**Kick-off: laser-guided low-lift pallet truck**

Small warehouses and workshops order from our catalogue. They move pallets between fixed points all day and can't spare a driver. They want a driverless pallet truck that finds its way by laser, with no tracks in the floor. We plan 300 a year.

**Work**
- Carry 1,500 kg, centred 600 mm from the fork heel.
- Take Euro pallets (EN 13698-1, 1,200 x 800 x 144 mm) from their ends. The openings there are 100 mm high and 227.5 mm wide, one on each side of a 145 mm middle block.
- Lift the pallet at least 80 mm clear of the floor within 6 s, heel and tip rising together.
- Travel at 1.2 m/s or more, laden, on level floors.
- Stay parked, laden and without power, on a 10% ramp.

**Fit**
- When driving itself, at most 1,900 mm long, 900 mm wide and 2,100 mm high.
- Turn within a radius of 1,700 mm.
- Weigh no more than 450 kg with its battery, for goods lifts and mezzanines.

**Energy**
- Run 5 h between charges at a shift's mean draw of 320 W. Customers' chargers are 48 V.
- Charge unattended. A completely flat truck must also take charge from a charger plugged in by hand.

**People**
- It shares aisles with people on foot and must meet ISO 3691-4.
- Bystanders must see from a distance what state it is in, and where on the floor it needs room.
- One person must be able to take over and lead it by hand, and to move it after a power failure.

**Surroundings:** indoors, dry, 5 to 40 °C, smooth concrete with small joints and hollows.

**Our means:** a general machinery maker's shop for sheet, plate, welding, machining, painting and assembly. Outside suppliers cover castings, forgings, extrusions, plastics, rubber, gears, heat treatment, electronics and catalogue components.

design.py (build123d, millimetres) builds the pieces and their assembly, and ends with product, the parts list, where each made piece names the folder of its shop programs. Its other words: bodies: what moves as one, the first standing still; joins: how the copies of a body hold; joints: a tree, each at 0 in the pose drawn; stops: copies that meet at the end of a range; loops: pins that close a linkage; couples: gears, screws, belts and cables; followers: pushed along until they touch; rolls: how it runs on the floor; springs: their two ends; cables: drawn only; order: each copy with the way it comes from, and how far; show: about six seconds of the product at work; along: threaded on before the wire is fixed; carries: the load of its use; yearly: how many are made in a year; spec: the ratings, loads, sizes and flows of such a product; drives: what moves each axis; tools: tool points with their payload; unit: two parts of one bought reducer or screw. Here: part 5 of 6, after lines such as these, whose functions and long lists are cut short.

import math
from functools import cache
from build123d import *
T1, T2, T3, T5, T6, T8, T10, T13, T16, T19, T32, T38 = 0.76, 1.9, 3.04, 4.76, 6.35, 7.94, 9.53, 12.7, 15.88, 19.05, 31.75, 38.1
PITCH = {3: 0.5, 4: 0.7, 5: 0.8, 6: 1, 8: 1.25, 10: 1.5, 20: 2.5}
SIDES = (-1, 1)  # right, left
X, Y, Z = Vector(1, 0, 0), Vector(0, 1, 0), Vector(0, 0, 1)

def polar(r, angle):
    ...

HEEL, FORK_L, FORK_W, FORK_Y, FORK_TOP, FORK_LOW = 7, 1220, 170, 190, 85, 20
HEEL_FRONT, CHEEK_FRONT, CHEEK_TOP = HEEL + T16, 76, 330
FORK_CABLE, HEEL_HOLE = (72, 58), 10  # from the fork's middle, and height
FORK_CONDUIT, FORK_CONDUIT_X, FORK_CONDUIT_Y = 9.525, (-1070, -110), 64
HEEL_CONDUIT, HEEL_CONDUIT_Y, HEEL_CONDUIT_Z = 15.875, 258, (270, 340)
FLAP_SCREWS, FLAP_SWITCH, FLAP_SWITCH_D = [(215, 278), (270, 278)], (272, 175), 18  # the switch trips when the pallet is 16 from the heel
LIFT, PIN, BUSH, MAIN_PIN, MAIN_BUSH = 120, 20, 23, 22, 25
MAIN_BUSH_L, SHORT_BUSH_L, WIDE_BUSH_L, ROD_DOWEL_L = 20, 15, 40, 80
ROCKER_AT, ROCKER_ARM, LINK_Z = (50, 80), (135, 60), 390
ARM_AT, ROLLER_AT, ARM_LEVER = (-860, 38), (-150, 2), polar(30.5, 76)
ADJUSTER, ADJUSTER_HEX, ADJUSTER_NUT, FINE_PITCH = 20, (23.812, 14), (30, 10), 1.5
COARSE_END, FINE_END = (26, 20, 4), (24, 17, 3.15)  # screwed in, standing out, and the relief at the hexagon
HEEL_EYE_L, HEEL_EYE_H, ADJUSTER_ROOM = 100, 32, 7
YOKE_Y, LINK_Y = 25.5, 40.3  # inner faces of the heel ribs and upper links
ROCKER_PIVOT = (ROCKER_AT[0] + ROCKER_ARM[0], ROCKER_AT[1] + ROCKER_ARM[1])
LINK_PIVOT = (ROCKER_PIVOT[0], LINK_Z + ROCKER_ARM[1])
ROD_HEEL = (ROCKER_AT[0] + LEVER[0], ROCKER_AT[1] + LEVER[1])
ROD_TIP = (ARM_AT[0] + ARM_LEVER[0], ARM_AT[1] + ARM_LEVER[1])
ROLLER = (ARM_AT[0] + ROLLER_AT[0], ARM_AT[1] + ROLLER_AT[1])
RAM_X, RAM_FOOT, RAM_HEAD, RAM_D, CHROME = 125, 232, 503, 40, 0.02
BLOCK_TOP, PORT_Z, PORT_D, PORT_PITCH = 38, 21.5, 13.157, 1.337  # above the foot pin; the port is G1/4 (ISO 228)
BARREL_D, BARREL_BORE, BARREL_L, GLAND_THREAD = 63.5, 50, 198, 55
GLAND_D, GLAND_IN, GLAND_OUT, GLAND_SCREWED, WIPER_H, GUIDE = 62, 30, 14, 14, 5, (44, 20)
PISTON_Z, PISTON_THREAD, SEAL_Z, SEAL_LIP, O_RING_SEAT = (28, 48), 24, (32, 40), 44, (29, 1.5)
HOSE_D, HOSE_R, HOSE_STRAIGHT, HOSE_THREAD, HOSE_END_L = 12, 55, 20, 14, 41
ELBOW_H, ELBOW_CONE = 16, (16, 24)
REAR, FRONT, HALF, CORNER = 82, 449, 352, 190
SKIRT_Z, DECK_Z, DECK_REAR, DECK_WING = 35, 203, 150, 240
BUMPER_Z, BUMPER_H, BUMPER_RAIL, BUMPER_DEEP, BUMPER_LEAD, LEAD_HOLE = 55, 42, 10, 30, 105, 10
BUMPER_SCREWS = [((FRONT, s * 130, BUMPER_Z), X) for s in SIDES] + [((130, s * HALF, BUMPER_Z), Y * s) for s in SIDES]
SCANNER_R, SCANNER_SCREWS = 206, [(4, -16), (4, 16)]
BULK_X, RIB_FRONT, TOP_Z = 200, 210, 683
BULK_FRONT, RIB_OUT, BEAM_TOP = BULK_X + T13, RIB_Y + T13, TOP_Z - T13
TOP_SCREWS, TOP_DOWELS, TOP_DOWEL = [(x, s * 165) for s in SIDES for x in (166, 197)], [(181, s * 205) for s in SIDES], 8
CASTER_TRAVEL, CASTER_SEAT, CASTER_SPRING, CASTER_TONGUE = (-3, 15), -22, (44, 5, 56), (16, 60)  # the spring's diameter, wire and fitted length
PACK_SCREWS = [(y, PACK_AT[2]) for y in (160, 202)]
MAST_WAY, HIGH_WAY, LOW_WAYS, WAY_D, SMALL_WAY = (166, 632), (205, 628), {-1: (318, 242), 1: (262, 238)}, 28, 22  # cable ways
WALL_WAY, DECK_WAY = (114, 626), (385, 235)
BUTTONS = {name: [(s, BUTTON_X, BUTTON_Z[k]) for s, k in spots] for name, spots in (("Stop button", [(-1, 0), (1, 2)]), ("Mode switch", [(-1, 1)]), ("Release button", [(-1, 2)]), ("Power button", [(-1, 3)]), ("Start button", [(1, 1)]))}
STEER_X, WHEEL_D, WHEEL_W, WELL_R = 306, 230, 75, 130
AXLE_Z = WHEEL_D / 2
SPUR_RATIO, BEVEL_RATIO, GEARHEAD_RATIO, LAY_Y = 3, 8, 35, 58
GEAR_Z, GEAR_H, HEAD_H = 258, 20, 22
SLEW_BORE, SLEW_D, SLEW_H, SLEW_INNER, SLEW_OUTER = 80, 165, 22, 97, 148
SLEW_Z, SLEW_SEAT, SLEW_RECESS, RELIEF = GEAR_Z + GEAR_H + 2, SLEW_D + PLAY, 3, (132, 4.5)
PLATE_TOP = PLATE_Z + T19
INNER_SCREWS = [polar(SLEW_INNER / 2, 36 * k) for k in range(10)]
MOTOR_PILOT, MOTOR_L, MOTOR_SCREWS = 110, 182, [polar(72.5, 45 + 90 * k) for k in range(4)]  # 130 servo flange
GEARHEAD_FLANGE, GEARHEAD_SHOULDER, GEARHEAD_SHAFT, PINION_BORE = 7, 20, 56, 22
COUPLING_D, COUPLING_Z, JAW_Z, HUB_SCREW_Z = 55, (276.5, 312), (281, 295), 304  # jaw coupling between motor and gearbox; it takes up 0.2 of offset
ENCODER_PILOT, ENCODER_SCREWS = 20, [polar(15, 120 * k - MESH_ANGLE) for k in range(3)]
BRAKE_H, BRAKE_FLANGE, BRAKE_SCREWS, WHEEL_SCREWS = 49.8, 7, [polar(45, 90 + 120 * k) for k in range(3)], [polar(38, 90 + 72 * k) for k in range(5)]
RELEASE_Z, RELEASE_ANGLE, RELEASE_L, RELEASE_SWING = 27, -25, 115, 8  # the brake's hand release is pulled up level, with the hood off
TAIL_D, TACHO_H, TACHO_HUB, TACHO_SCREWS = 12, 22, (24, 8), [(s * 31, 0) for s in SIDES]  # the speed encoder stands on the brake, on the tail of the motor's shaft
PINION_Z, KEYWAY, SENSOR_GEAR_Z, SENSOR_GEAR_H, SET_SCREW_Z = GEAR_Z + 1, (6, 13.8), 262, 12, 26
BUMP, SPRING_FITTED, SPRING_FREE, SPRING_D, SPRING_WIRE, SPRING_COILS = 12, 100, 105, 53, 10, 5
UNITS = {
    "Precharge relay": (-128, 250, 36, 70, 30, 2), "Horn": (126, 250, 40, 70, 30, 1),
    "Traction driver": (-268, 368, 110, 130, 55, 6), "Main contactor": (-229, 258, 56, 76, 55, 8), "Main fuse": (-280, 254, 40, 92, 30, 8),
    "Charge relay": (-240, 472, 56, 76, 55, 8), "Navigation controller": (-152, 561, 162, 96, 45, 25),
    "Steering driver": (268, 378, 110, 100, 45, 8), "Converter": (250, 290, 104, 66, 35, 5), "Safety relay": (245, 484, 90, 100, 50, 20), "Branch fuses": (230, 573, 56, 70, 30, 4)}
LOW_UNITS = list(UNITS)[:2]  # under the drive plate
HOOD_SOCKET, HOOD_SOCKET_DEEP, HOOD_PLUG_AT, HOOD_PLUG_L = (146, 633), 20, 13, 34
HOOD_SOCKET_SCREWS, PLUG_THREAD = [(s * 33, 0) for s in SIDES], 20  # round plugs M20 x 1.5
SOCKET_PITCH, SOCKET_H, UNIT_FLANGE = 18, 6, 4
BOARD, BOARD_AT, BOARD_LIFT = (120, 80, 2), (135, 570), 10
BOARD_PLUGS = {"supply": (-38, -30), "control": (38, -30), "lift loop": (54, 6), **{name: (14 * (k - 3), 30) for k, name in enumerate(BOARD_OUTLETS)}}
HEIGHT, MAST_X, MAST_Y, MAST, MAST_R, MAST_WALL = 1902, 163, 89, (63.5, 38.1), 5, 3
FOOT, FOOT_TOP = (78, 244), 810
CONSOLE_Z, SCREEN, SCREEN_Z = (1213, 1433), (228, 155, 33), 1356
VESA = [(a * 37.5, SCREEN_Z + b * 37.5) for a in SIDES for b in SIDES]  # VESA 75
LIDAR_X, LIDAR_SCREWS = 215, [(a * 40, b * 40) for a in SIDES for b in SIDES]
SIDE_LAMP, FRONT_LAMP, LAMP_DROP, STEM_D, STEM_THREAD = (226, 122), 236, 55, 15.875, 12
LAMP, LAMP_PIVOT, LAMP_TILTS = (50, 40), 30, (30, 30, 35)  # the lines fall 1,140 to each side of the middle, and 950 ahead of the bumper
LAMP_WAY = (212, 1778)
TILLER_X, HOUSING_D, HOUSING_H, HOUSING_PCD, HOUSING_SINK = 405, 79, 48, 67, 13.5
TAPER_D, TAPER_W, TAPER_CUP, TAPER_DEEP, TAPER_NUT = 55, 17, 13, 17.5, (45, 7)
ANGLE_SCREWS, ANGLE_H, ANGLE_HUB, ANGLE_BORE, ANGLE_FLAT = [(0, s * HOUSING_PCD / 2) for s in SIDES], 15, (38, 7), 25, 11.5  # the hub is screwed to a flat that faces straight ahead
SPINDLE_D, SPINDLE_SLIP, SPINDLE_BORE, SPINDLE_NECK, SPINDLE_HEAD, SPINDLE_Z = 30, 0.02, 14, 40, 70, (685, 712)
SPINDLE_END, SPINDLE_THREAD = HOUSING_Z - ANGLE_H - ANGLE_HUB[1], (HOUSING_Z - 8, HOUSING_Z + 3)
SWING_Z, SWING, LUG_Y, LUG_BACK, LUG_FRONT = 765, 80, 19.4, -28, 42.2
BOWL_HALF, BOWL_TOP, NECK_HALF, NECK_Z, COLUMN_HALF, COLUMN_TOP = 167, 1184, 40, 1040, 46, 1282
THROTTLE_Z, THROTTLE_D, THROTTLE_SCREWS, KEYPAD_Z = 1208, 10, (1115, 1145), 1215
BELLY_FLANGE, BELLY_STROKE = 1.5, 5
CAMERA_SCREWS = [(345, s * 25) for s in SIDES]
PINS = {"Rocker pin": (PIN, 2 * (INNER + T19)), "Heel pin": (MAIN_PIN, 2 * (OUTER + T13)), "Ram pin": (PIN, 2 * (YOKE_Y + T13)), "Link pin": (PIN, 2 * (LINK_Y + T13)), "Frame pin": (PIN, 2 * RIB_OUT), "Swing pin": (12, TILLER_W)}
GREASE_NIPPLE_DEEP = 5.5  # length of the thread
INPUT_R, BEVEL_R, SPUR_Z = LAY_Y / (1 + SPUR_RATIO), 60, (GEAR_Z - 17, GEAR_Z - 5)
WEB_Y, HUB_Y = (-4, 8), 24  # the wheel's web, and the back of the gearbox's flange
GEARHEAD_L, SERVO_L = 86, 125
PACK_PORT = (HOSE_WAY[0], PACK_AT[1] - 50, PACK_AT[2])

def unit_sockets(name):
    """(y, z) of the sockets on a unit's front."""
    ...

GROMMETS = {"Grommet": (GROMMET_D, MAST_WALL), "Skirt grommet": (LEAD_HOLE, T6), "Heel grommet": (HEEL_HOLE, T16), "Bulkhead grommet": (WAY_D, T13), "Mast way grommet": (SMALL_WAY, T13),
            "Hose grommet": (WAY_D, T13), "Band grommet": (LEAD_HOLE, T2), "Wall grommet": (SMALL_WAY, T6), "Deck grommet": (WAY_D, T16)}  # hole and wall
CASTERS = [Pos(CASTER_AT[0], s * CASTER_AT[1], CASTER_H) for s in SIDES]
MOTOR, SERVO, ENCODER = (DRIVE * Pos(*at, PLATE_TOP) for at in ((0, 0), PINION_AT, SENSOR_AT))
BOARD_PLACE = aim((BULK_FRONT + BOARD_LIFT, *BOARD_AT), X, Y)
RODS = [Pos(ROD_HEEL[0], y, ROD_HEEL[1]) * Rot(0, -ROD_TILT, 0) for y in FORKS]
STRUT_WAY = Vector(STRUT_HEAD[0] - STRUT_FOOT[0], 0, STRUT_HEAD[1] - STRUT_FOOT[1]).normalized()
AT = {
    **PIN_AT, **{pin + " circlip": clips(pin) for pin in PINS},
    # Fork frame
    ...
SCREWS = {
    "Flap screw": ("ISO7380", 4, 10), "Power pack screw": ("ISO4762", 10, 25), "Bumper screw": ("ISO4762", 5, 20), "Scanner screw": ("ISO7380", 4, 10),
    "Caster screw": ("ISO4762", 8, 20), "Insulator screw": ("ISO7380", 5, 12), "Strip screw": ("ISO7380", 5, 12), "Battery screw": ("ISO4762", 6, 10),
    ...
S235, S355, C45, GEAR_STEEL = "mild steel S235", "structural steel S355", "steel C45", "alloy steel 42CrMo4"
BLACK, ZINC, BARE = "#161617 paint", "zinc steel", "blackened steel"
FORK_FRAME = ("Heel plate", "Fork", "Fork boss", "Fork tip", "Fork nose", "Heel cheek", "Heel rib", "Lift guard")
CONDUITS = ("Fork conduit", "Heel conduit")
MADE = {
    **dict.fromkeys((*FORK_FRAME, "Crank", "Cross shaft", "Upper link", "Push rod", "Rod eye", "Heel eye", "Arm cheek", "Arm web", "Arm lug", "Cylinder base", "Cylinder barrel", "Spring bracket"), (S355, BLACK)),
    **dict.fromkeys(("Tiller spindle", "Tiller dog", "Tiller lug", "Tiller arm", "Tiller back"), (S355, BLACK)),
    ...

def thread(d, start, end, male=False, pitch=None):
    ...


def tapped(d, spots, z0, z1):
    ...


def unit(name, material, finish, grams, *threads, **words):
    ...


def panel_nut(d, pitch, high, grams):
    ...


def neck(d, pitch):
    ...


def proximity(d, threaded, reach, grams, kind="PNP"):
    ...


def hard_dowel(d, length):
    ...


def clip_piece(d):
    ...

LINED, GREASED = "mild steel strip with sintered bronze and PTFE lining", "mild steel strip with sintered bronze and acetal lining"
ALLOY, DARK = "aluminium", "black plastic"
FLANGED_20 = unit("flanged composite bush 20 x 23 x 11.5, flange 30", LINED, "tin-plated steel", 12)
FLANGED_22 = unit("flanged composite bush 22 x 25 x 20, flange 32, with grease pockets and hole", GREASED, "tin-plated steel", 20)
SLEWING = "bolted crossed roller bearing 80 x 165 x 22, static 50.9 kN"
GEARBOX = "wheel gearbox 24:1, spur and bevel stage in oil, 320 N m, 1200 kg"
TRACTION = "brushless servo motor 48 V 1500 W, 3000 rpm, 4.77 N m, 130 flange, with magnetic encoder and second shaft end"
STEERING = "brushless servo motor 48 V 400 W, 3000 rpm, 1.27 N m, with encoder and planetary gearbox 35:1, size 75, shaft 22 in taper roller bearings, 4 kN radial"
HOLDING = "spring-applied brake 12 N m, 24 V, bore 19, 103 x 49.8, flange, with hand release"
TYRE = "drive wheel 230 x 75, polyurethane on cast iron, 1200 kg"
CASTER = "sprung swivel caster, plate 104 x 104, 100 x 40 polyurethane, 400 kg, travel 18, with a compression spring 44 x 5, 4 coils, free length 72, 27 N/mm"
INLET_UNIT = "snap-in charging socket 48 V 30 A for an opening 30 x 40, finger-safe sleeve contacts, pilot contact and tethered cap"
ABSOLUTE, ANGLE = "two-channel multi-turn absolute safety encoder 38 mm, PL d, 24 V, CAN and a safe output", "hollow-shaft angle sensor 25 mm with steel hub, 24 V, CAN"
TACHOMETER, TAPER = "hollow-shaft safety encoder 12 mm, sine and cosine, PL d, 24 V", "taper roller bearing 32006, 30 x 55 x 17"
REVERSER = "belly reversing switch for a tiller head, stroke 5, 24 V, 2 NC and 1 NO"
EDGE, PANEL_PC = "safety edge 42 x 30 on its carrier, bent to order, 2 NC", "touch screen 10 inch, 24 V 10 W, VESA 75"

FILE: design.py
PROJECTOR, GAS, BUTTERFLY = "red LED line projector 24 V 6 W", "gas spring with eyes 8/18, stroke 60, length 215, 450 N", "butterfly throttle with Hall sensor, 24 V, CAN"
DETENT = "ball plunger M8 x 18, socket, steel, 15 to 30 N"
BOUGHT = {
    **{name: {"bought": f"{standard} {'' if standard == 'TAPPING' else 'M'}{d}x{length}"} for name, (standard, d, length) in SCREWS.items()},
    **{pin + " circlip": clip_piece(PINS[pin][0]) for pin in PINS},
    "Heel shim": unit("shim rings DIN 988, 22 x 32, a pack of 3 mm as needed", "steel", "ground steel", 10),
    **dict.fromkeys(("Rocker shim", "Link shim", "Eye shim"), unit("shim rings DIN 988, 20 x 28, a pack of 3 mm as needed", "steel", "ground steel", 7)),
    "Eye nut": {"bought": "ISO4035 M20"}, "Rod nut": {"bought": "ISO4035 M20x1.5"},
    "Spindle nut": unit("slotted shaft nut KM 6, DIN 981, M30 x 1.5, 45 x 7", "steel", BARE, 43, thread(SPINDLE_D, (0, 0, 0), (0, 0, TAPER_NUT[1]), pitch=FINE_PITCH)),
    **dict.fromkeys(("Link bush", "Base bush"), FLANGED_20), **dict.fromkeys(("Crank bush", "Arm bush"), FLANGED_22),
    "Arm inner bush": unit("flanged composite bush 22 x 25 x 15, flange 32, with grease pockets", GREASED, "tin-plated steel", 16),
    "Eye bush": unit("wrapped composite bush 20 x 23 x 40, with grease pockets and hole", GREASED, "tin-plated steel", 29),
    **dict.fromkeys(("Crank nipple", "Eye nipple", "Arm nipple"), unit("grease nipple M6, DIN 71412 A, straight", ZINC, ZINC, 3.1, thread(6, (0, 0, -GREASE_NIPPLE_DEEP), (0, 0, 0), True))),
    "Lug bush": unit("wrapped composite bush 20 x 23 x 40", LINED, "tin-plated steel", 30),
    "Sleeve bush": unit("wrapped composite bush 20 x 23 x 20", LINED, "tin-plated steel", 15),
    "Gland bush": unit("wrapped composite bush 40 x 44 x 20", LINED, "tin-plated steel", 39),
    "Plunger bush": unit("wrapped composite bush 20 x 23 x 30", LINED, "tin-plated steel", 23),
    "Swing bush": unit("flanged composite bush 12 x 14 x 9, flange 20", LINED, "tin-plated steel", 4),
    **dict.fromkeys(("Crank dowel", "Arm dowel"), hard_dowel(PIN, ROD_DOWEL_L)), "Top dowel": hard_dowel(TOP_DOWEL, 24), **dict.fromkeys(("Steering dog", "Steering stop"), hard_dowel(10, 35)), "Strut dowel": hard_dowel(8, 55), "Strut pin": hard_dowel(8, 65),
    "Axle pin": unit("slotted spring pin ISO 8752 5 x 32", "spring steel", BARE, 3), "Fork lock pin": unit("slotted spring pin ISO 8752 4 x 50", "spring steel", BARE, 3),
    **dict.fromkeys(("Roller bearing inner", "Roller bearing outer"), {"bought": "BEARING 6204"}),
    "Tiller bearing inner": unit(TAPER, "bearing steel 100Cr6 ring and rollers, pressed steel cage", "ground steel", 114), "Tiller bearing outer": unit(TAPER, "bearing steel 100Cr6", "ground steel", 56),
    "Pallet switch": proximity(FLAP_SWITCH_D, 28, 12, 35, "PNP, flush, factor 1 on all metals"), "Limit switch": proximity(12, 36, 4, 25), "Lift switch": proximity(12, 30, 4, 20), "Tiller switch": proximity(8, 22, 2, 7, "two antivalent PNP outputs"),
    **dict.fromkeys(("Limit switch nut", "Lift switch nut"), {"bought": "ISO4035 M12x1"}), "Tiller switch nut": {"bought": "ISO4035 M8x1"},
    "Keeper washer": unit("wide washer ISO 7093, 6.4 x 18 x 1.6", "steel", ZINC, 2.8), "Pinion washer": unit("shaft end washer 9 x 30 x 3", "steel", ZINC, 15),
    "Strut spacer": unit("spacer sleeve 8.2 x 14 x 13", "PA6", DARK, 1), "Strut sleeve": unit("spacer sleeve 8.2 x 14 x 23", "PA6", DARK, 2),
    "Insulator sleeve": unit("brass spacer sleeve 5.2 x 7 x 6", "brass", "brass", 1),
    "Board standoff": unit("brass board spacer M3 x 10 with a 6 mm stud", "brass", "brass", 2, thread(3, (0, 0, 0), (0, 0, -6), True), thread(3, (0, 0, BOARD_LIFT), (0, 0, BOARD_LIFT - 6))),
    "Piston seal": unit("piston seal 40 x 50 x 7, polyurethane u-cup 93 Shore A for snap-on fitting, 400 bar", "TPU rubber", "blue rubber", 5),
    "Piston O-ring": {"bought": "ORING 25x2"},
    "Wiper": unit("rod wiper 40 x 48 x 5/7, NBR in a steel case", "rubber NBR", "black rubber", 9),
    "Hose elbow": unit("adjustable hydraulic elbow G1/4 with captive O-ring, to a 24 degree cone M14 x 1.5, 315 bar", "steel", ZINC, 65, thread(PORT_D, (0, 0, 0), (0, 0, -12), True, PORT_PITCH),
                       thread(HOSE_THREAD, (ELBOW_CONE[1] - 10, 0, ELBOW_H), (ELBOW_CONE[1], 0, ELBOW_H), True, FINE_PITCH)),
    "Hose end": unit("swivel nut M14 x 1.5 with O-ring cone and ferrule, sold crimped on its hose SAE 100R17 DN6, 210 bar", "steel", ZINC, 48, thread(HOSE_THREAD, (0, 0, 0), (0, 0, ELBOW_CONE[1] - ELBOW_CONE[0]), pitch=FINE_PITCH)),
    "Power pack": unit("hydraulic power pack 48 V 800 W, 3.5 l/min, 120 bar, with tank, check, relief and lowering valve, and a pressure-compensated lowering throttle of 3.5 l/min", "steel", "dark grey paint", 9500,
                       *[thread(10, (BULK_X, *at), (BULK_X - 16, *at)) for at in PACK_SCREWS], thread(PORT_D, PACK_PORT, Vector(PACK_PORT) + Y * 13, pitch=PORT_PITCH)),
    "Load roller": unit("load roller 80 x 93, polyurethane on steel, seats for 6204, 750 kg", "steel", "#b8862c plastic", 1270),
    "Caster plate": unit(CASTER, "steel", ZINC, 760), "Caster fork": unit(CASTER, "steel", ZINC, 700), "Caster yoke": unit(CASTER, "steel", ZINC, 540), "Caster spring": unit(CASTER, "spring steel", BARE, 110),
    "Caster wheel": unit(CASTER, "cast iron", "#b8862c plastic", 1100),
    "Slewing outer ring": unit(SLEWING, "bearing steel", "ground steel", 1479),
    "Slewing inner ring": unit(SLEWING, "bearing steel", "ground steel", 1121, *tapped(5, INNER_SCREWS, 0, SLEW_H)),
    "Gearbox case": unit(GEARBOX, "cast iron", "dark grey paint", 8800), "Gearbox input": unit(GEARBOX, "steel", "ground steel", 380), "Gearbox layshaft": unit(GEARBOX, "steel", "ground steel", 690),
    "Gearbox output": unit(GEARBOX, "steel", "ground steel", 3160, *[thread(10, (x, WEB_Y[1], z), (x, HUB_Y, z)) for x, z in WHEEL_SCREWS]),
    "Drive wheel": unit(TYRE, "cast iron", "dark grey paint", 4400), "Drive tyre": unit(TYRE, "polyurethane", "#b8862c plastic", 1150),
    "Traction stator": unit(TRACTION, ALLOY, "black paint", 5200, *tapped(5, BRAKE_SCREWS, MOTOR_L, MOTOR_L - 16)), "Traction rotor": unit(TRACTION, "steel", "ground steel", 2600),
    "Coupling hub": unit("jaw coupling hub, size 24, bore 22 with keyway, 60 N m", ALLOY, "aluminium", 110, thread(5, (COUPLING_D / 2, 0, HUB_SCREW_Z), (KEYWAY[1], 0, HUB_SCREW_Z))),
    "Coupling spider": unit("spider for a jaw coupling of size 24, polyurethane 98 Shore A, 60 N m", "TPU", "red plastic", 14),
    "Speed encoder": unit(TACHOMETER, ALLOY, "aluminium", 110),
    "Speed encoder hub": unit(TACHOMETER, "stainless steel", "stainless steel", 60, thread(4, (TACHO_HUB[0] / 2, 0, TACHO_H + TACHO_HUB[1] / 2), (TAIL_D / 2, 0, TACHO_H + TACHO_HUB[1] / 2))),
    "Brake lever": unit(HOLDING, S235, ZINC, 85), "Brake body": unit(HOLDING, S235, ZINC, 1439, *tapped(4, TACHO_SCREWS, BRAKE_H, BRAKE_H - 10)), "Brake plate": unit(HOLDING, S235, "nitrided grey steel", 348), "Brake rotor": unit(HOLDING, "steel hub, aluminium disc with linings", "black linings", 144),
    "Steering stator": unit(STEERING, ALLOY, "black paint", 2700), "Steering rotor": unit(STEERING, "steel", "ground steel", 450),
    "Gearhead output": unit(STEERING, "steel", "ground steel", 850, *tapped(8, [(0, 0)], -GEARHEAD_SHAFT, 19 - GEARHEAD_SHAFT)),
    "Steering encoder": unit(ABSOLUTE, ALLOY, "aluminium", 120, *tapped(3, ENCODER_SCREWS, 0, 8)), "Encoder shaft": unit(ABSOLUTE, "stainless steel", "stainless steel", 35),
    "Battery": unit("lithium iron phosphate battery 48 V 36 Ah, 60 A, with a protection board that a charger wakes, thermistor and a CAN gauge of its charge", "steel", "#2c4f86 paint", 18000),
    "Traction driver": unit("servo driver 48 V, 40 A, 100 A peak, CAN, two-channel STO, 24 V logic supply, encoder output", ALLOY, "black paint", 950),
    "Steering driver": unit("servo driver 48 V, 12 A, 30 A peak, CAN, two-channel STO, 24 V logic supply", ALLOY, "black paint", 520),
    "Main contactor": unit("DC contactor 48 V 150 A, coil 24 V, with mirror contact and terminal block", "PA6", DARK, 450), "Main fuse": unit("fuse block 58 V: 100 A, with branches of 40, 40 and 10 A, and a through terminal", "PA6", DARK, 210),
    "Precharge relay": unit("precharge relay 48 V, coil 24 V, with a resistor of 33 ohm 25 W", "PA6", DARK, 70),
    "Branch fuses": unit("fuse block 58 V: 30 A and 20 A", "PA6", DARK, 80),
    "Charge relay": unit("charging relay 48 V 60 A, coil 24 V in series with a pilot input, with signal contacts for that pilot and a second one", "PA6", DARK, 300), "Navigation controller": unit("navigation controller 24 V 20 W, CAN, Ethernet", ALLOY, "aluminium", 900),
    "Horn": unit("horn 24 V 5 W", "ABS", DARK, 90), "Converter": unit("DC-DC converter 48 V to 24 V, 10 A, current-limited, with remote input", ALLOY, "aluminium", 380),
    "Safety relay": unit("programmable safety relay 24 V, 32 inputs, two encoder inputs for safe speed, direction and angle, 6 two-channel outputs of 2 A, PL d", "PA6", "yellow plastic", 420),
    "Bumper carrier": unit(EDGE, ALLOY, "black paint", 1500, *[thread(5, Vector(at) + way * T5, Vector(at) + way * (T5 + BUMPER_RAIL)) for at, way in BUMPER_SCREWS]),
    "Bumper rubber": unit(EDGE, "rubber EPDM", "#101010 rubber", 800),
    "Corner scanner": unit("obstacle laser scanner 270 degrees, 24 V 3 W, two safe outputs, warning fields and scan data by Ethernet", "PC", DARK, 170, *tapped(4, SCANNER_SCREWS, 0, -8)),
    "Navigation scanner": unit("navigation laser scanner 360 degrees, 24 V 10 W", ALLOY, "#1c1e26 paint", 950, *tapped(5, LIDAR_SCREWS, 0, 9)),
    "Tip sensor": unit("photoelectric sensor M18 x 1, 24 V, with test input", "brass", "nickel", 60, thread(18, (0, 0, 0), (0, 0, 40), True, 1)),
    "Depth camera": unit("depth camera 24 V 4 W", ALLOY, "black paint", 180, *tapped(4, [(y, 0) for _, y in CAMERA_SCREWS], 0, 7)),
    "Screen": unit(PANEL_PC, ALLOY, "#2a2b2f paint", 1100, *tapped(4, [(y, z - SCREEN_Z) for y, z in VESA], 0, 9)), "Screen glass": unit(PANEL_PC, "glass", "#b9c2e2 plastic", 95),
    "Screen bezel": unit(PANEL_PC, ALLOY, "aluminium", 50),
    "Light strip": unit("LED strip 24 V, green and white, 4 W each, common plus, self-adhesive", "FR4", "white plastic", 10),
    "Line projector": unit(PROJECTOR, ALLOY, "#8c1420 paint", 120, *[thread(5, (s * LAMP[0] / 2, 0, 0), (s * (LAMP[0] / 2 - 9), 0, 0)) for s in SIDES]), "Projector lens": unit(PROJECTOR, "PC", "#ff4a44 plastic", 16),
    **{name: unit(f"snap-in cable bush for a hole of {hole} in a wall of {wall}", "PA6", DARK, round(hole * (wall + 6) / 230, 1)) for name, (hole, wall) in GROMMETS.items()},
    "Skirt plug": unit(f"snap-in blanking plug for a hole of {WAY_D} in a wall of {T6}", "PA6", DARK, 2),
    "Hood socket": unit("flanged round socket M20 x 1.5, 12 poles, keyed, 60 V", "PA6", DARK, 55, thread(PLUG_THREAD, (HOOD_PLUG_AT, 0, HOOD_SOCKET_DEEP), (HOOD_PLUG_AT, 0, HOOD_SOCKET_DEEP + 10), True, FINE_PITCH)),
    "Hood plug": unit("round plug with threaded ring M20 x 1.5, 12 poles, keyed, 60 V", "PA6", DARK, 20, thread(PLUG_THREAD, (0, 0, 0), (0, 0, 10), pitch=FINE_PITCH)),
    "Mast plug": unit("screw-in round plug M20 x 1.5, 19 poles, keyed, shielded", "zinc", "nickel", 35, *[thread(PLUG_THREAD, (0, 0, a), (0, 0, b), True, FINE_PITCH) for a, b in ((0, 12), (-6, -16))]),
    "Mast coupling": unit("angled round coupling with threaded ring M20 x 1.5, 19 poles, keyed, shielded", "zinc", "nickel", 70, thread(PLUG_THREAD, (0, 0, 0), (0, 0, -10), pitch=FINE_PITCH)),
    "Fork conduit bush": unit("push-in cable bush for square tube 9.5 x 1.2, bore 5", "rubber EPDM", "black rubber", 0.4),
    "Heel conduit bush": unit("push-in cable bush for square tube 15.9 x 1.2, bore 11.5", "rubber EPDM", "black rubber", 1),
    "Antenna": unit("wireless antenna 2.4 and 5 GHz, stud M12 x 1", "ABS", DARK, 70, thread(12, (0, 0, 0), (0, 0, -16), True, 1)),
    "Stop button": unit("emergency stop button 22 mm, 40 mm head, twist release, 2 NC, one-piece", "PA6", "#c01818 plastic", 55, neck(22, 1.5)),
    "Mode switch": unit("panel key switch 22 mm, 2 positions, maintained, key out in both, 1 NO + 1 NC, 24 V, one-piece", "PA6", DARK, 65, neck(22, 1.5)),
    "Release button": unit("push button 22 mm, momentary, 1 NO, 24 V, black", "PA6", DARK, 30, neck(22, 1.5)),
    "Power button": unit("push button 22 mm, latching, 1 NO, 60 V, black", "PA6", DARK, 30, neck(22, 1.5)),
    "Start button": unit("push button 22 mm, momentary, 1 NO, 24 V, green", "PA6", "#3fae6a plastic", 30, neck(22, 1.5)),
    "Service socket": unit("panel socket 16 mm with cap, for service data", "zinc", "dark grey plastic", 18, neck(16, 1)),
    "Side sensor": unit("ultrasonic sensor M30 x 1.5 with bezel, 24 V", "brass", "chrome", 110, neck(30, 1.5)),
    "Button nut": panel_nut(22, 1.5, 6, 2), "Socket nut": panel_nut(16, 1, 4, 1), "Sensor nut": panel_nut(30, 1.5, 5, 3), **dict.fromkeys(("Tip sensor nut", "Pallet switch nut"), panel_nut(18, 1, 4, 1)),
    "Cover handle": unit("snap-in flush handle for an opening 30 x 84", "PA6", DARK, 15), "Charge socket": unit(INLET_UNIT, "PA6", DARK, 45), "Charge cap": unit(INLET_UNIT, "TPE", "light grey plastic", 11),
    "Gas spring tube": unit(GAS, S235, "black paint", 90), "Gas spring rod": unit(GAS, "steel C35", "chrome", 60),
    "Tiller sensor": unit(ANGLE, "PA6", DARK, 70),
    "Tiller sensor hub": unit(ANGLE, "stainless steel", "stainless steel", 54, thread(4, (ANGLE_HUB[0] / 2, 0, -ANGLE_H - ANGLE_HUB[1] / 2), (ANGLE_BORE / 2, 0, -ANGLE_H - ANGLE_HUB[1] / 2))),
    "Detent seat": unit("hardened drill bush DIN 179, 3.5 x 7 x 8", "hardened steel, 60 HRC", "ground steel", 2),
    "Detent body": unit(DETENT, "mild steel", BARE, 5.4, thread(8, (0, 0, -18), (0, 0, 0), True)), "Detent ball": unit(DETENT, "hardened steel", "hardened steel", 0.4),
    "Throttle": unit(BUTTERFLY, "PA6", DARK, 130), "Throttle wings": unit(BUTTERFLY, "PA6", "dark grey plastic", 40),
    "Belly switch": unit(REVERSER, "PA6", DARK, 20), "Belly pad": unit(REVERSER, "PA6", "#d8323c plastic", 50),
    "Creep key": unit("membrane key, 24 V, self-adhesive", "PET", "#e08a3c plastic", 5), "Key pad": unit("membrane key pad, 3 keys, 24 V, self-adhesive", "PET", "dark grey plastic", 8)}

pieces = {name: {"folder": name.lower().replace(" ", "_"), "material": material, "finish": finish} for name, (material, finish) in MADE.items()} | BOUGHT
for flap in ("Right flap", "Left flap"):
    pieces[flap]["flexible"] = True
pieces["Cylinder barrel"]["threads"] = [thread(GLAND_THREAD, (0, 0, BARREL_L), (0, 0, BARREL_L - GLAND_SCREWED), pitch=FINE_PITCH)]
pieces["Cylinder gland"]["threads"] = [thread(GLAND_THREAD, (0, 0, -GLAND_SCREWED), (0, 0, -3.15), True, FINE_PITCH)]
pieces["Plunger"]["threads"] = [thread(PISTON_THREAD, (0, 0, PISTON_Z[0]), (0, 0, PISTON_Z[1] - 3.15), True, FINE_PITCH)]
pieces["Piston"]["threads"] = [thread(PISTON_THREAD, (0, 0, PISTON_Z[0]), (0, 0, PISTON_Z[1]), pitch=FINE_PITCH)]
pieces["Tiller spindle"]["threads"] = [thread(SPINDLE_D, *[(0, 0, z) for z in SPINDLE_THREAD], True, FINE_PITCH)]
pieces["Rod adjuster"]["threads"] = [thread(ADJUSTER, *[(0, 0, way * (ADJUSTER_HEX[1] / 2 + z)) for z in (relief, out + inside)], True, pitch)
                                     for way, (inside, out, relief), pitch in ((1, COARSE_END, PITCH[ADJUSTER]), (-1, FINE_END, FINE_PITCH))]
pieces["Heel eye"]["threads"] = [thread(ADJUSTER, (HEEL_EYE_L, 0, 0), (HEEL_EYE_L - COARSE_END[0] - ADJUSTER_ROOM, 0, 0))]
pieces["Push rod"]["threads"] = [thread(ADJUSTER, (0, 0, 0), (-FINE_END[0] - ADJUSTER_ROOM, 0, 0), pitch=FINE_PITCH)]


def every(*names):
    return [f"{name}-{k + 1}" for name in names for k in range(len(AT[name]))]


def half(s, *names):
    """The copies on one side."""
    return [copy for name in names for copy in (every(name)[:len(AT[name]) // 2] if s < 0 else every(name)[len(AT[name]) // 2:])]


def each_to(kind, names, others):
    """Joins the copies of one piece in turn to those of another."""
    a, b = every(names), every(others)
    n = max(len(a), len(b))
    return [[a[k * len(a) // n], b[k * len(b) // n], kind] for k in range(n)]


def point(at, y=0):
    return [at[0], y, at[1]]


def hinge(name, on, moves, at, axis=Y, **words):
    return {"name": name, "type": "hinge", "on": on, "moves": moves, "at": list(at), "axis": list(axis), **words}


def slide(name, on, moves, at, axis, **words):
    return hinge(name, on, moves, at, axis, **words) | {"type": "slide"}


SIDE_NAMES = {-1: "right", 1: "left"}
bodies = {
    "frame": ["Deck-1"],
    "forks": every(*FORK_FRAME, *CONDUITS, "Fork conduit bush", "Heel conduit bush", "Heel grommet", "Right flap", "Left flap", "Flap screw", "Pallet switch", "Pallet switch nut", "Tip sensor", "Tip sensor nut",
                   "Heel pin", "Heel pin circlip", "Heel shim", "Ram pin", "Ram pin circlip", "Link pin", "Link pin circlip", "Fork pin", "Fork lock pin"),
    "rocker": every("Crank", "Cross shaft", "Crank bush", "Crank nipple", "Crank dowel", "Rocker pin", "Rocker pin circlip", "Rocker shim", "Eye shim"),
    "barrel": every("Cylinder base", "Cylinder barrel", "Cylinder gland", "Gland bush", "Wiper", "Base bush") + ["Hose elbow-1", "Hose end-1"],
    "plunger": every("Plunger", "Piston", "Piston seal", "Piston O-ring", "Plunger bush"),
    "carrier": every("Drive plate", "Guide sleeve", "Sleeve screw", "Sleeve bush", "Slewing outer ring", "Outer ring screw", "Steering stop", "Limit switch", "Limit switch nut", "Traction stator", "Motor screw", "Brake body", "Brake plate", "Brake screw",
                     "Speed encoder", "Speed encoder screw", "Steering stator", "Gearhead screw", "Steering encoder", "Encoder screw"),
    "brake lever": every("Brake lever"),
    "turret": every("Slewing gear", "Slewing inner ring", "Inner ring screw", "Steering dog", "Gearbox case", "Gearbox screw"),
    "wheel": every("Gearbox output", "Drive wheel", "Drive tyre", "Wheel screw"),
    "layshaft": every("Gearbox layshaft"),
    "traction rotor": every("Traction rotor", "Coupling hub", "Hub screw", "Coupling spider", "Gearbox input", "Brake rotor", "Speed encoder hub", "Speed set screw"),
    "pinion": every("Gearhead output", "Steering pinion", "Pinion washer", "Pinion screw"),
    "steering rotor": every("Steering rotor"),
    "sensor gear": every("Encoder shaft", "Sensor gear", "Set screw"),
    "spindle": every("Tiller spindle", "Tiller bearing inner", "Spindle nut", "Tiller sensor hub", "Tiller set screw", "Tiller dog", "Tiller lug", "Swing bush", "Strut dowel", "Strut spacer", "Tiller switch", "Tiller switch nut", "Detent body"),
    "detent ball": every("Detent ball"),
    "tiller": every("Tiller arm", "Arm screw", "Tiller back", "Grip loop", "Swing pin", "Swing pin circlip", "Strut pin", "Throttle", "Throttle screw", "Front shell", "Rear shell", "Shell screw", "Head screw",
                    "Belly switch", "Key pad", "Creep key", "Strut sleeve"),
    "belly pad": every("Belly pad"),
    "wings": every("Throttle wings"),
    "strut rod": every("Gas spring rod"),
    "strut tube": every("Gas spring tube")}
joints = [
    hinge("cylinder", "frame", "barrel", point((RAM_X, RAM_FOOT))),
    slide("lift", "barrel", "plunger", point((RAM_X, RAM_HEAD)), Z, range=[0, LIFT]),
    hinge("rocker", "frame", "rocker", point(ROCKER_PIVOT)),
    hinge("heel", "rocker", "forks", point(ROCKER_AT)),
    slide("suspension", "frame", "carrier", (STEER_X, 0, PLATE_TOP), Z, range=[0, BUMP]),
    hinge("steering", "carrier", "turret", (STEER_X, 0, SLEW_Z), Z, range=[-90, 90]),
    hinge("traction", "turret", "wheel", (STEER_X, 0, AXLE_Z)),
    hinge("layshaft", "turret", "layshaft", (STEER_X, LAY_Y, SPUR_Z[0]), Z),
    hinge("traction rotor", "turret", "traction rotor", (STEER_X, 0, GEAR_Z), Z),  # it also runs in the stator, on the carrier; its turns count from the gearbox
    hinge("pinion", "carrier", "pinion", SERVO.position, Z),
    hinge("steering rotor", "carrier", "steering rotor", SERVO.position + Z * GEARHEAD_L, Z),
    hinge("sensor gear", "carrier", "sensor gear", ENCODER.position, Z),
    hinge("tiller turn", "frame", "spindle", (TILLER_X, 0, BEAM_TOP), Z, range=[-90, 90], holds_by=["Detent ball-1", "Detent seat-1"]),
    slide("detent", "spindle", "detent ball", AT["Detent ball"][0].position, Z, range=[0, 1.3]),
    hinge("throttle", "tiller", "wings", (TILLER_X, 0, THROTTLE_Z), range=[-30, 30], holds_by="hand"),  # a spring inside centres it
    slide("belly", "tiller", "belly pad", (TILLER_X, 0, COLUMN_TOP), -Z, range=[0, BELLY_STROKE], holds_by="hand"),  # a spring inside returns it
    hinge("brake release", "carrier", "brake lever", AT["Brake lever"][0].position, (*polar(1, RELEASE_ANGLE - 90), 0), range=[0, RELEASE_SWING], holds_by="hand"),  # the brake's springs return it
    hinge("tiller swing", "spindle", "tiller", (TILLER_X, 0, SWING_Z), range=[0, SWING], holds_by="hand"),
    hinge("strut", "spindle", "strut rod", AT["Gas spring rod"][0].position),
    slide("gas spring", "strut rod", "strut tube", AT["Gas spring tube"][0].position, STRUT_WAY)]
loops = [{"between": ["plunger", "forks"], "at": point((RAM_X, RAM_HEAD)), "axis": [0, 1, 0]}, {"between": ["strut tube", "tiller"], "at": list(AT["Gas spring tube"][0].position), "axis": [0, 1, 0]}]
for s, side in SIDE_NAMES.items():
    y, link_y, caster = s * FORK_Y, s * (LINK_Y + T13 / 2), CASTERS[s > 0].position
    bodies |= {
        f"{side} link": half(s, "Upper link", "Link bush"),
        f"{side} rod": half(s, "Push rod", "Rod eye", "Heel eye", "Rod adjuster", "Eye nut", "Rod nut", "Eye bush", "Eye nipple"),
        f"{side} arm": half(s, "Arm cheek", "Arm web", "Arm lug", "Arm bush", "Arm inner bush", "Arm nipple", "Arm dowel", "Roller axle", "Axle pin", "Roller spacer", "Roller bearing inner"),
        f"{side} roller": half(s, "Load roller", "Roller bearing outer"),
        f"{side} caster": half(s, "Caster fork", "Caster spring"),
        f"{side} yoke": half(s, "Caster yoke"),
        f"{side} caster wheel": half(s, "Caster wheel")}
    joints += [
        hinge(f"{side} link", "frame", f"{side} link", point(LINK_PIVOT, link_y)),
        hinge(f"{side} rod", "rocker", f"{side} rod", point(ROD_HEEL, y)),
        hinge(f"{side} arm", "forks", f"{side} arm", point(ARM_AT, y)),
        hinge(f"{side} roller", f"{side} arm", f"{side} roller", point(ROLLER, y)),
        hinge(f"{side} caster", "frame", f"{side} caster", caster, Z),
        slide(f"{side} caster spring", f"{side} caster", f"{side} yoke", AT["Caster wheel"][s > 0].position, Z, range=list(CASTER_TRAVEL)),  # it also drops into hollows of the floor
        hinge(f"{side} caster wheel", f"{side} yoke", f"{side} caster wheel", AT["Caster wheel"][s > 0].position)]
    loops += [{"between": [f"{side} link", "forks"], "at": point((ROCKER_AT[0], LINK_Z), link_y), "axis": [0, 1, 0]}, {"between": [f"{side} rod", f"{side} arm"], "at": point(ROD_TIP, y), "axis": [0, 1, 0]}]

WELDS = [
    ("Fork", "Heel plate"), ("Fork boss", "Fork"), ("Fork tip", "Fork"), ("Fork nose", "Fork tip"), ("Heel cheek", "Heel plate"), ("Heel rib", "Heel plate"), ("Lift guard", "Heel rib"), ("Crank", "Cross shaft"), ("Rod eye", "Push rod"), ("Arm lug", "Arm cheek"), ("Arm web", "Arm lug"),
    ("Cylinder barrel", "Cylinder base"), ("Skirt", "Deck"), ("Skirt stay", "Skirt"), ("Skirt stay", "Deck"), ("Bumper rail", "Skirt"), ("Ledge", "Skirt"), ("Rocker lug", "Deck"), ("Frame rib", "Deck"), ("Right bulkhead", "Deck"), ("Left bulkhead", "Deck"),
    ("Top beam", "Right bulkhead"), ("Top beam", "Left bulkhead"), ("Top beam", "Frame rib"), ("Rear wall", "Frame rib"), ("Rear wall", "Deck"), ("Battery tray", "Right bulkhead"),
    ("Mast post", "Top plate"), ("Foot wall", "Top plate"), ("Foot cap", "Foot wall"), ("Screen plate", "Mast post"), ("Head plate", "Mast post"), ("Head band", "Head plate"), ("Roof", "Mast post"),
    ("Lamp stem", "Head plate"), ("Tiller stop", "Top plate"), ("Fork conduit", "Fork"), ("Heel conduit", "Heel plate"), ("Tiller dog", "Tiller spindle"), ("Tiller lug", "Tiller spindle"), ("Tiller back", "Tiller arm"), ("Grip loop", "Tiller arm")]
# Bushes, spring pins and the wiper are sold oversize for their seats and are drawn as fitted; the piston seal is stretched a tenth, over its lip
PRESSED = [
    ("Crank bush", "Crank"), ("Crank dowel", "Crank"), ("Link bush", "Upper link"), ("Arm bush", "Arm cheek"), ("Arm inner bush", "Arm lug"), ("Arm dowel", "Arm lug"), ("Axle pin", "Arm cheek"), ("Roller bearing outer", "Load roller"),
    ("Base bush", "Cylinder base"), ("Plunger bush", "Plunger"), ("Gland bush", "Cylinder gland"), ("Wiper", "Cylinder gland"), ("Piston seal", "Piston"), ("Lug bush", "Rocker lug"), ("Sleeve bush", "Guide sleeve"), ("Steering dog", "Slewing gear"),
    ("Steering stop", "Drive plate"), ("Tiller bearing outer", "Tiller housing"), ("Swing bush", "Tiller lug"), ("Strut dowel", "Tiller lug"), ("Strut pin", "Tiller arm"),
    ("Detent seat", "Top plate"), ("Top dowel", "Top beam"), ("Fork conduit bush", "Fork conduit"), ("Heel conduit bush", "Heel conduit")]
joins = [join for kind, pairs in (("weld", WELDS), ("press", PRESSED), ("glue", [("Light strip", "Mast post"), ("Light diffuser", "Light cap"), ("Key pad", "Rear shell"), ("Creep key", "Front shell")]), ("snap", [("Cover handle", "Right cover"), ("Charge socket", "Left cover"), ("Grommet", "Mast post"), ("Skirt grommet", "Skirt")]),
                                      ("snap", [("Heel grommet", "Heel plate"), ("Band grommet", "Head band"), ("Skirt plug", "Skirt"), ("Wall grommet", "Rear wall"), ("Deck grommet", "Deck")]),
                                      ("snap", [(pin + " circlip", pin) for pin in PINS]))
         for a, b in pairs for join in each_to(kind, a, b)]
joins += [[copy, f"{side.title()} bulkhead-1", "weld"] for s, side in SIDE_NAMES.items() for copy in half(s, "Hood tab", "Frame rib")] + [["Battery tray-1", other, "weld"] for other in ("Frame rib-1", "Rear wall-1")]
joins += [[copy, f"{side.title()} bulkhead-1", "snap"] for s, side in SIDE_NAMES.items() for copy in half(s, "Bulkhead grommet", "Mast way grommet")] + [[*every("Foot wall"), "weld"]]
joins += [[pin, boss, "press"] for pin, boss in zip(every("Fork lock pin"), every("Fork boss")[1::2])] + [["Hose grommet-1", "Frame rib-2", "snap"]]
joins += [[bush, eye, "press"] for s in SIDES for bush, eye in zip(half(s, "Eye bush"), half(s, "Rod eye", "Heel eye"))]


def listed(what):
    """Copies, from names of pieces, of copies or of groups."""
    return [copy for name in ([what] if isinstance(what, str) else what) for copy in (every(name) if name in AT else [name])]


def place_of(copy):
    name, k = copy.rsplit("-", 1)
    return AT[name][int(k) - 1]


def put(what, way=None, travel=60):
    return [{"put": listed(what), **({"from": list(way), "travel": travel} if way else {})}]


def lead(what, *moves):
    return [{"put": listed(what), "path": [list(move) for move in moves]}]


def fit(what, travel=None, way=1):
    """Each copy along its own axis."""
    steps = {}
    for copy in listed(what):
        steps.setdefault(tuple(round(v, 4) + 0 for v in Plane(place_of(copy)).z_dir * way), []).append(copy)
    return [step for axis, copies in steps.items() for step in put(copies, axis, travel or SCREWS[copies[0].rsplit("-", 1)[0]][2] + 2)]


def sides(names, way, travel=60):
    """First the right copies and then the left, each from its own side, or along the way mirrored for it."""
    return [step for s in SIDES for step in put(half(s, *names), (way.X, s * way.Y, way.Z), travel)]


def pinned(pin, k=0, way=1):
    copy, grip = every(pin)[k], PINS[pin][1]
    return put(copy, Y * way, grip + 14) + fit(every(pin + " circlip")[2 * k:2 * k + 2], 6)


def group(name, *steps):
    return [{"group": name, "steps": [step for some in steps for step in some]}]


def roller_arm(s):
    (a, b), (lug_a, lug_b), name = half(s, "Arm cheek"), half(s, "Arm lug"), SIDE_NAMES[s]
    bearings, along = zip(half(s, "Roller bearing inner"), half(s, "Roller bearing outer")), Plane(RODS[0]).x_dir
    return [*group(f"{name} roller", put(half(s, "Load roller")), *[fit(rings, 16) for rings in bearings]),
            *group(f"{name} adjuster", put(half(s, "Rod adjuster")), fit(half(s, "Eye nut", "Rod nut"), 40, -1)),
            *group(f"{name} rod", put(half(s, "Push rod")), put(half(s, "Rod eye"), -X), put(f"@{name} adjuster", along, 30), put(half(s, "Heel eye"), along, 30), fit(half(s, "Eye bush"), WIDE_BUSH_L + 2), fit(half(s, "Eye nipple"), 8)),
            *group(f"{name} arm", put(half(s, "Arm web")), put(lug_a, -Y), put(lug_b, Y), put(a, -Y), put(b, Y), fit(half(s, "Arm bush"), MAIN_BUSH_L),
                   *[lead(bush, Y * way * SHORT_BUSH_L, X * 60) for bush, way in zip(half(s, "Arm inner bush"), (1, -1))], fit(half(s, "Arm nipple"), 8), put(f"@{name} rod", X), put(half(s, "Arm dowel"), Y, 110),
                   put(f"@{name} roller", -X, 100), put(half(s, "Roller spacer"), -X), put(half(s, "Roller axle"), Y, 160), put(half(s, "Axle pin"), Z, 40))]


order = [
    # The drive frame is welded and powder-coated; so are forks, rods, arms, rocker, cylinder, tiller and mast, where they come. Cables are laid before the covers go on
    # Once the last seam of the drive frame is welded, the pivots in lugs and ribs are reamed in line with a long piloted reamer: the lugs through the skirt's two holes, the ribs from the open left bay
    *put("Deck"), *put("Skirt", X, 400), *put("Skirt stay", -X), *put("Bumper rail", X, 400), *sides(["Ledge"], X + Y), *put("Rocker lug", -Z, 200), *put("Frame rib", Z), *put("Top beam", Z),
    *put(["Right bulkhead", "Left bulkhead"], X, 260), *put("Rear wall", -X), *put("Battery tray", -Y, 300), *put("Hood tab", X), *fit("Lug bush", WIDE_BUSH_L + 2), *fit("Top dowel", 16),
    # Casters, sensors and contacts go onto it
    *[step for s in SIDES for step in put(half(s, "Caster plate", "Caster fork", "Caster yoke", "Caster spring", "Caster wheel"), -Z, 200)], *fit("Caster screw", 180),
    *fit("Skirt grommet", 12), *fit(["Mast way grommet", "Hose grommet", "Wall grommet", "Deck grommet"], 22),
    *put(["Bumper carrier", "Bumper rubber"], X, 420), *fit("Bumper screw"), *sides(["Corner scanner"], X + Y, 80), *fit("Scanner screw"),
    *group("contacts", put("Insulator"), fit(every("Insulator sleeve")[4:], 8), put("Charging strip", X), fit("Strip screw")), *put("@contacts", X), *fit(every("Insulator sleeve")[:4], 8), *fit("Insulator screw"),
    # Cylinder and upper links
    *group("gland", put("Cylinder gland"), put("Gland bush", Z, 30), put("Wiper", Z, 20)),
    *group("plunger", put("Plunger"), put("Piston O-ring", -Z, 50), put("Piston", -Z, 50), put("Piston seal", -Z, 45)),
    *group("cylinder", put("Cylinder base"), put("Cylinder barrel", Z), fit("Base bush", 12), put("@plunger", Z, 210), put("@gland", Z, 150), fit("Plunger bush", 40), fit("Hose elbow-1", 14)),
    *put("@cylinder", -X, 160), *pinned("Frame pin", 0),
    *[step for s, side in SIDE_NAMES.items() for step in group(f"{side} link", put(half(s, "Upper link")), fit(half(s, "Link bush"), 12)) + put(f"@{side} link", -X, 180)], *put("Link shim", X), *pinned("Frame pin", 1),
    # The linkage is built aside and raised into the fork frame. Shims are chosen with the frames centred, and the rods are set last, from below, until both forks are level
    *roller_arm(-1), *roller_arm(1),
    *group("linkage", put("Cross shaft"), *[put(crank, way, 80) for crank, way in zip(("Crank-2", "Crank-1", "Crank-3", "Crank-4"), (-Y, -Y, Y, Y))], fit("Crank bush", MAIN_BUSH_L), fit("Crank nipple", 8),
           put(["@right arm", "@left arm"], -X), put("Eye shim", -Z), sides(["Crank dowel"], Y, ROD_DOWEL_L + 2)),
    *group("forks", put("Heel plate"), put("Fork", -X), put("Fork boss", -Z), put("Fork tip", -X), put("Fork nose", -Z), put(["Heel cheek", "Heel rib", "Heel conduit"], X), put("Lift guard", Z), put("Fork conduit", -Z), fit(["Fork conduit bush", "Heel conduit bush"], 10), fit("Heel grommet", 22),
           put("Tip sensor", -X), put("Tip sensor nut", X, 50), put("Pallet switch", X), put("Pallet switch nut", X),
           put(["Right flap", "Left flap"], -X), fit("Flap screw"), put("@linkage", -Z, 200), put("Heel shim", -Z), pinned("Heel pin", 0, -1), pinned("Heel pin", 1), sides(["Fork pin"], Y, FORK_W + 2), lead("Fork lock pin", X * 56, -Z * 60)),
    *put("@forks", -X, 250), *put("Rocker shim", -Z), *pinned("Rocker pin", 0), *pinned("Rocker pin", 1, -1), *pinned("Link pin"), *pinned("Ram pin"), *fit("Skirt plug", 12),
    # Power pack, battery and the lower electrics. The hose is screwed to the pack on the bench; its lower end passes the rib, and is tightened from the open wheel bay
    *fit("Lift switch", 28), *fit("Lift switch nut", 22), *group("power pack", put("Power pack"), fit("Hose elbow-2", 14), fit("Hose end-2", 12)), *fit("Hose end-1", 340), *put("@power pack", Y, 300), *fit("Power pack screw"),
    *put("Battery", -Y, 300), *fit("Battery screw"), *fit("Keeper washer", 20), *fit("Keeper screw"), *put(LOW_UNITS, X, 250), *fit(every("Unit screw")[:4]),
    # The drive unit is built on the bench and lowered onto its posts
    *put("Guide post", Z, 30), *fit("Foot screw"),  # these are tightened from below once the drive unit is on
    *group("drive unit", put("Drive plate"), put("Guide sleeve", Z), fit("Sleeve screw"), fit("Sleeve bush", 22), put("Steering stop", -Z, 40), put("Limit switch", Z), put("Limit switch nut", Z),
           put(["Slewing outer ring", "Slewing inner ring"], -Z), fit("Outer ring screw"),
           put(["Steering stator", "Steering rotor", "Gearhead output"], Z), fit("Gearhead screw"), put("Steering pinion", -Z), put("Pinion washer", -Z), fit("Pinion screw"),
           put(["Steering encoder", "Encoder shaft"], Z), fit("Encoder screw"), put("Sensor gear", -Z), fit("Set screw"),
           group("slewing gear", put("Slewing gear"), put("Steering dog", Z, 40)), put("@slewing gear", -Z), fit("Inner ring screw"),
           put(["Gearbox case", "Gearbox input", "Gearbox layshaft", "Gearbox output"], -Z, 80), fit("Gearbox screw"), put(["Drive wheel", "Drive tyre"], -Y, 130), fit("Wheel screw"),
           put("Coupling spider", Z), group("traction motor", put(["Traction stator", "Traction rotor"]), put("Coupling hub", -Z), fit("Hub screw", 16)),
           put("@traction motor", Z, 80), fit("Motor screw"), put(["Brake body", "Brake plate", "Brake rotor", "Brake lever"], Z, 90), fit("Brake screw"),
           put(["Speed encoder", "Speed encoder hub"], Z, 40), fit("Speed encoder screw"), fit("Speed set screw")),
    *lead("@drive unit", Z * 150, X * 10, Z * 550), *put("Wheel spring", Z, 110), *put("Spring bracket", Z, 260), *fit("Post screw"), *fit("Bracket screw"),  # the post screws draw the brackets down on the springs
    *lead("Cable bridge", X * 3, Z * 350), *fit("Bridge screw"), *fit("Bulkhead grommet", 22), *put([*list(UNITS)[2:], "Hood socket"], X, 250), *fit(every("Unit screw")[4:]), *fit("Socket screw"),
    *fit("Board standoff", 8), *lead("Lamp board", X * 40, Z * 200), *fit("Board screw"),
    # Tiller
    *group("tiller arm", put("Tiller arm"), put("Grip loop", X), put("Tiller back", -X), fit("Arm screw"), put(["Throttle", "Throttle wings"], -X), fit("Throttle screw"),
           put("Rear shell", -X), fit("Head screw", 24), put(["Belly switch", "Belly pad"], X), put("Front shell", X), fit("Shell screw"), put("Key pad", -X), put("Creep key", X),
           put("Strut sleeve", -STRUT_WAY, 240), put(["Gas spring tube", "Gas spring rod"], -STRUT_WAY, 240), put("Strut pin", Y, 70)),
    *group("spindle", put("Tiller spindle"), put("Tiller lug", Z), put("Tiller dog", -X), fit("Swing bush", 10), put("Tiller switch", Y, 30), lead("Tiller switch nut", -Y * 20, -X * 40)),
    *group("tiller housing", put("Tiller housing"), *[fit(rings, 20) for rings in zip(every("Tiller bearing inner"), every("Tiller bearing outer"))]),
    # The mast is welded, fitted out and wired to its two plugs, lowered onto its dowels, and coupled from the sides
    *[step for s, side in SIDE_NAMES.items() for step in group(f"{side} light bar", put(half(s, "Light diffuser")), fit(half(s, "Light cap"), 10, -1))],
    *group("mast", put("Top plate"), put("Mast post", Z), put("Foot wall-1", X), put("Foot wall-2", -X), put("Foot cap", Z, 1120), put("Screen plate", X), put("Head plate", X, 80), put("Head band", X), put("Roof", Z), put("Lamp stem", -Z), put("Tiller stop", Z),
           fit("Grommet", 10), fit("Band grommet", 10), fit("Mast plug", 14, -1), put("Navigation scanner", X, 160), fit("Navigation screw"), put("Lamp bracket", -Z), fit("Lamp screw", 50),
           *[put(lamp, -Z) for lamp in zip(every("Line projector"), every("Projector lens"))], fit("Aiming screw"),
           sides(["Light strip"], Y), put("@right light bar", -Y), put("@left light bar", Y), fit("Cap screw"), put(["Screen", "Screen glass", "Screen bezel"], X), fit("Screen screw"), put("Screen cover", -X, 80), fit("Console screw"),
           put(["Antenna", "Detent seat"], Z), put("Camera bracket", -Z), fit(every("Camera screw")[:2]), put("@tiller housing", -Z), fit("Housing screw"), put("@spindle", Z, 110), fit("Spindle nut", 25), put(["Detent body", "Detent ball"], Z, 20),
           put(["Tiller sensor", "Tiller sensor hub"], -Z, 20), fit("Tiller sensor screw"), fit("Tiller set screw"), put("Depth camera", X), fit(every("Camera screw")[2:]),
           put("Strut spacer", X), put("@tiller arm", Z, 80), put("Strut dowel", Y), pinned("Swing pin")),
    *put("@mast", Z, 150), *fit("Top screw"), *[step for s in SIDES for step in lead(half(s, "Mast coupling"), -Z * 12, Y * s * 200)],
    # Covers; their leads are long enough to be plugged in while they stand off
    *group("right cover", put("Right cover"), fit(["Service socket", "Side sensor-1", "Cover handle"], 40), fit(["Socket nut", "Sensor nut-1"], 32)), *put("@right cover", -Y),
    *group("left cover", put("Left cover"), fit(["Side sensor-2", "Charge socket", "Charge cap"], 40), fit("Sensor nut-2", 32)), *put("@left cover", Y), *fit("Cover screw"),
    *group("hood", put("Hood"), fit(list(BUTTONS), 45), fit("Button nut", 42)), *fit("Hood plug", 14), *put("@hood", X, 260), *fit("Hood screw")]


# ---------------------------------------------------------------- Cables

BEND = 3.5  # diameters
RED, SOOT, ORANGE, GREY = "red rubber", "black rubber", "orange rubber", "grey rubber"


def corners_of(way):
    """A way lists points, the body that holds those which follow, and runs along the axes: "x300 z" goes to x = 300, then to the next point's z;
    "x300>" comes to the next point along x, from x = 300."""
    body, corners = "frame", []
    for k, item in enumerate(way):
        if not isinstance(item, str):
            corners.append((body, Vector(item)))
        elif item in bodies:
            body = item
        else:
            goal = tuple(next(p for p in way[k:] if not isinstance(p, str)))
            for run in item.split():
                at, axis = list(goal if run[-1] == ">" else corners[-1][1]), "xyz".index(run[0])
                at[axis] = float(run[1:].rstrip(">") or goal[axis])
                corners.append((body, Vector(at)))
    return [a for a, b in zip(corners, corners[1:]) if (a[1] - b[1]).length > 0.01] + corners[-1:]


def cable(d, finish, *way, radius=None):
    """Straight runs, with an arc at each corner."""
    corners = corners_of(way)
    runs = [(b - a).normalized() for (_, a), (_, b) in zip(corners, corners[1:])]
    through = []
    for (body, at), u, v in zip(corners, runs[:1] + runs, runs + runs[-1:]):
        half, r = math.radians(u.get_angle(v)) / 2, radius or BEND * d
        arc = [(at - u * r * math.tan(half), u), (at + (v - u).normalized() * r * (1 / math.cos(half) - 1), (u + v).normalized()), (at + v * r * math.tan(half), v)] if half > 0.01 else [(at, v)]
        through += [[body, [round(c, 2) for c in p], [round(c, 4) for c in along]] for p, along in arc]
    return {"d": d, "finish": finish, "through": through}


def socket(name, k):
    return (BULK_FRONT + UNITS[name][4] + SOCKET_H, *unit_sockets(name)[k])


def plug(name):
    return (BOARD_PLACE * Pos(*BOARD_PLUGS[name], BOARD[2])).position


def on(copy, x, y, z):
    """A point of a copy, from the piece's own coordinates."""
    return (place_of(copy) * Pos(x, y, z)).position


def wall(s, way, dy=0, dz=0):
    """A point in a way through a bulkhead, that far outward and up from its middle."""
    return (BULK_X + T13 / 2, s * (way[0] + dy), way[1] + dz)


def deck_way(s, dx, dy):
    """A point in a way through the deck, that far ahead and outward of its middle."""
    return (DECK_WAY[0] + dx, s * (DECK_WAY[1] + dy), DECK_Z - T16 / 2)


def to_mast(s, dy):
    """Through the bulkhead to the coupling under a post."""
    return [wall(s, (MAST_Y, MAST_WAY[1]), dy), (MAST_WAY[0] + 24, s * (MAST_Y + dy), MAST_WAY[1])]


def up_post(s, dy, top):
    """From the mast's plug up the inside of a post."""
    y = s * (MAST_Y + dy)
    return [(MAST_WAY[0], y, BEAM_TOP + 12), (MAST_WAY[0], y, FOOT_TOP), (MAST_X, y, top)]


def to_side_lamp(s):
    """Looped on from the front projector, through the band."""
    lamp, along = f"Line projector-{1 + (s > 0)}", s * (LAMP_WAY[0] - SIDE_LAMP[0])
    return [on("Line projector-3", -12 * s, 0, 14), on("Line projector-3", -12 * s, 0, 42), (LAMP_WAY[0], 12 * s, LAMP_WAY[1]), on(lamp, along, 0, 22.3), on(lamp, along, 0, 14)]


def up_tiller(x, y, aside):
    """It twists in the spindle, and its waves pay out round the swing pin."""
    lane = TILLER_X - 11.5
    return [(TILLER_X + x, y, SPINDLE_END), "spindle", (TILLER_X + x, y, 722), (lane, aside, 745), "tiller", *[(lane, aside + 13 * (-1) ** k, 780 + 45 * k) for k in range(4)]]


def off_forks(s, x, dy):
    """Up through the heel's conduit, and across to the rear wall by a run that the lift only slackens."""
    y, conduit_at = s * (WALL_WAY[0] + dy), (HEEL_FRONT + HEEL_CONDUIT / 2, s * (HEEL_CONDUIT_Y + dy))
    return [(*conduit_at, HEEL_CONDUIT_Z[0] - 15), (*conduit_at, HEEL_CONDUIT_Z[1] + 15), (x, y + s * 50, 420), "frame", (x, y, WALL_WAY[1] - dy), (REAR, y, WALL_WAY[1] - dy)]


def from_tip(s):
    """Through the conduit under the fork's back, and through the heel."""
    nose, high = f"Tip sensor-{1 + (s > 0)}", tuple(AT["Fork conduit"][s > 0].position)[1:]
    heel = (s * (FORK_Y + FORK_CABLE[0]), FORK_CABLE[1])
    return ["forks", on(nose, 0, 0, 48), on(nose, 0, 0, 68), (FORK_CONDUIT_X[0] - 12, *high), (FORK_CONDUIT_X[1] + 10, *high), (-20, *heel), (40, *heel), (40, s * HEEL_CONDUIT_Y, 130), *off_forks(s, 40, -3)]


def from_flap(s):
    switch = f"Pallet switch-{1 + (s > 0)}"
    return ["forks", on(switch, 0, 0, 32), on(switch, 0, 0, 54), *off_forks(s, 54, 3)]


def behind(copy, deep):
    """Out of the back of a control in a cover."""
    return [on(copy, 0, 0, -deep), on(copy, 0, 0, -deep - 18)]


def over_battery(x):
    """Up the slope of the right cover."""
    return [(x, -311, 492), (x, -257, 612)]


def hood_plug(s, x, y):
    return on(f"Hood plug-{1 + (s > 0)}", x, y, HOOD_PLUG_L)


def hood_socket(s, x, y):
    return on(f"Hood socket-{1 + (s > 0)}", x - HOOD_PLUG_AT, y, HOOD_SOCKET_DEEP)
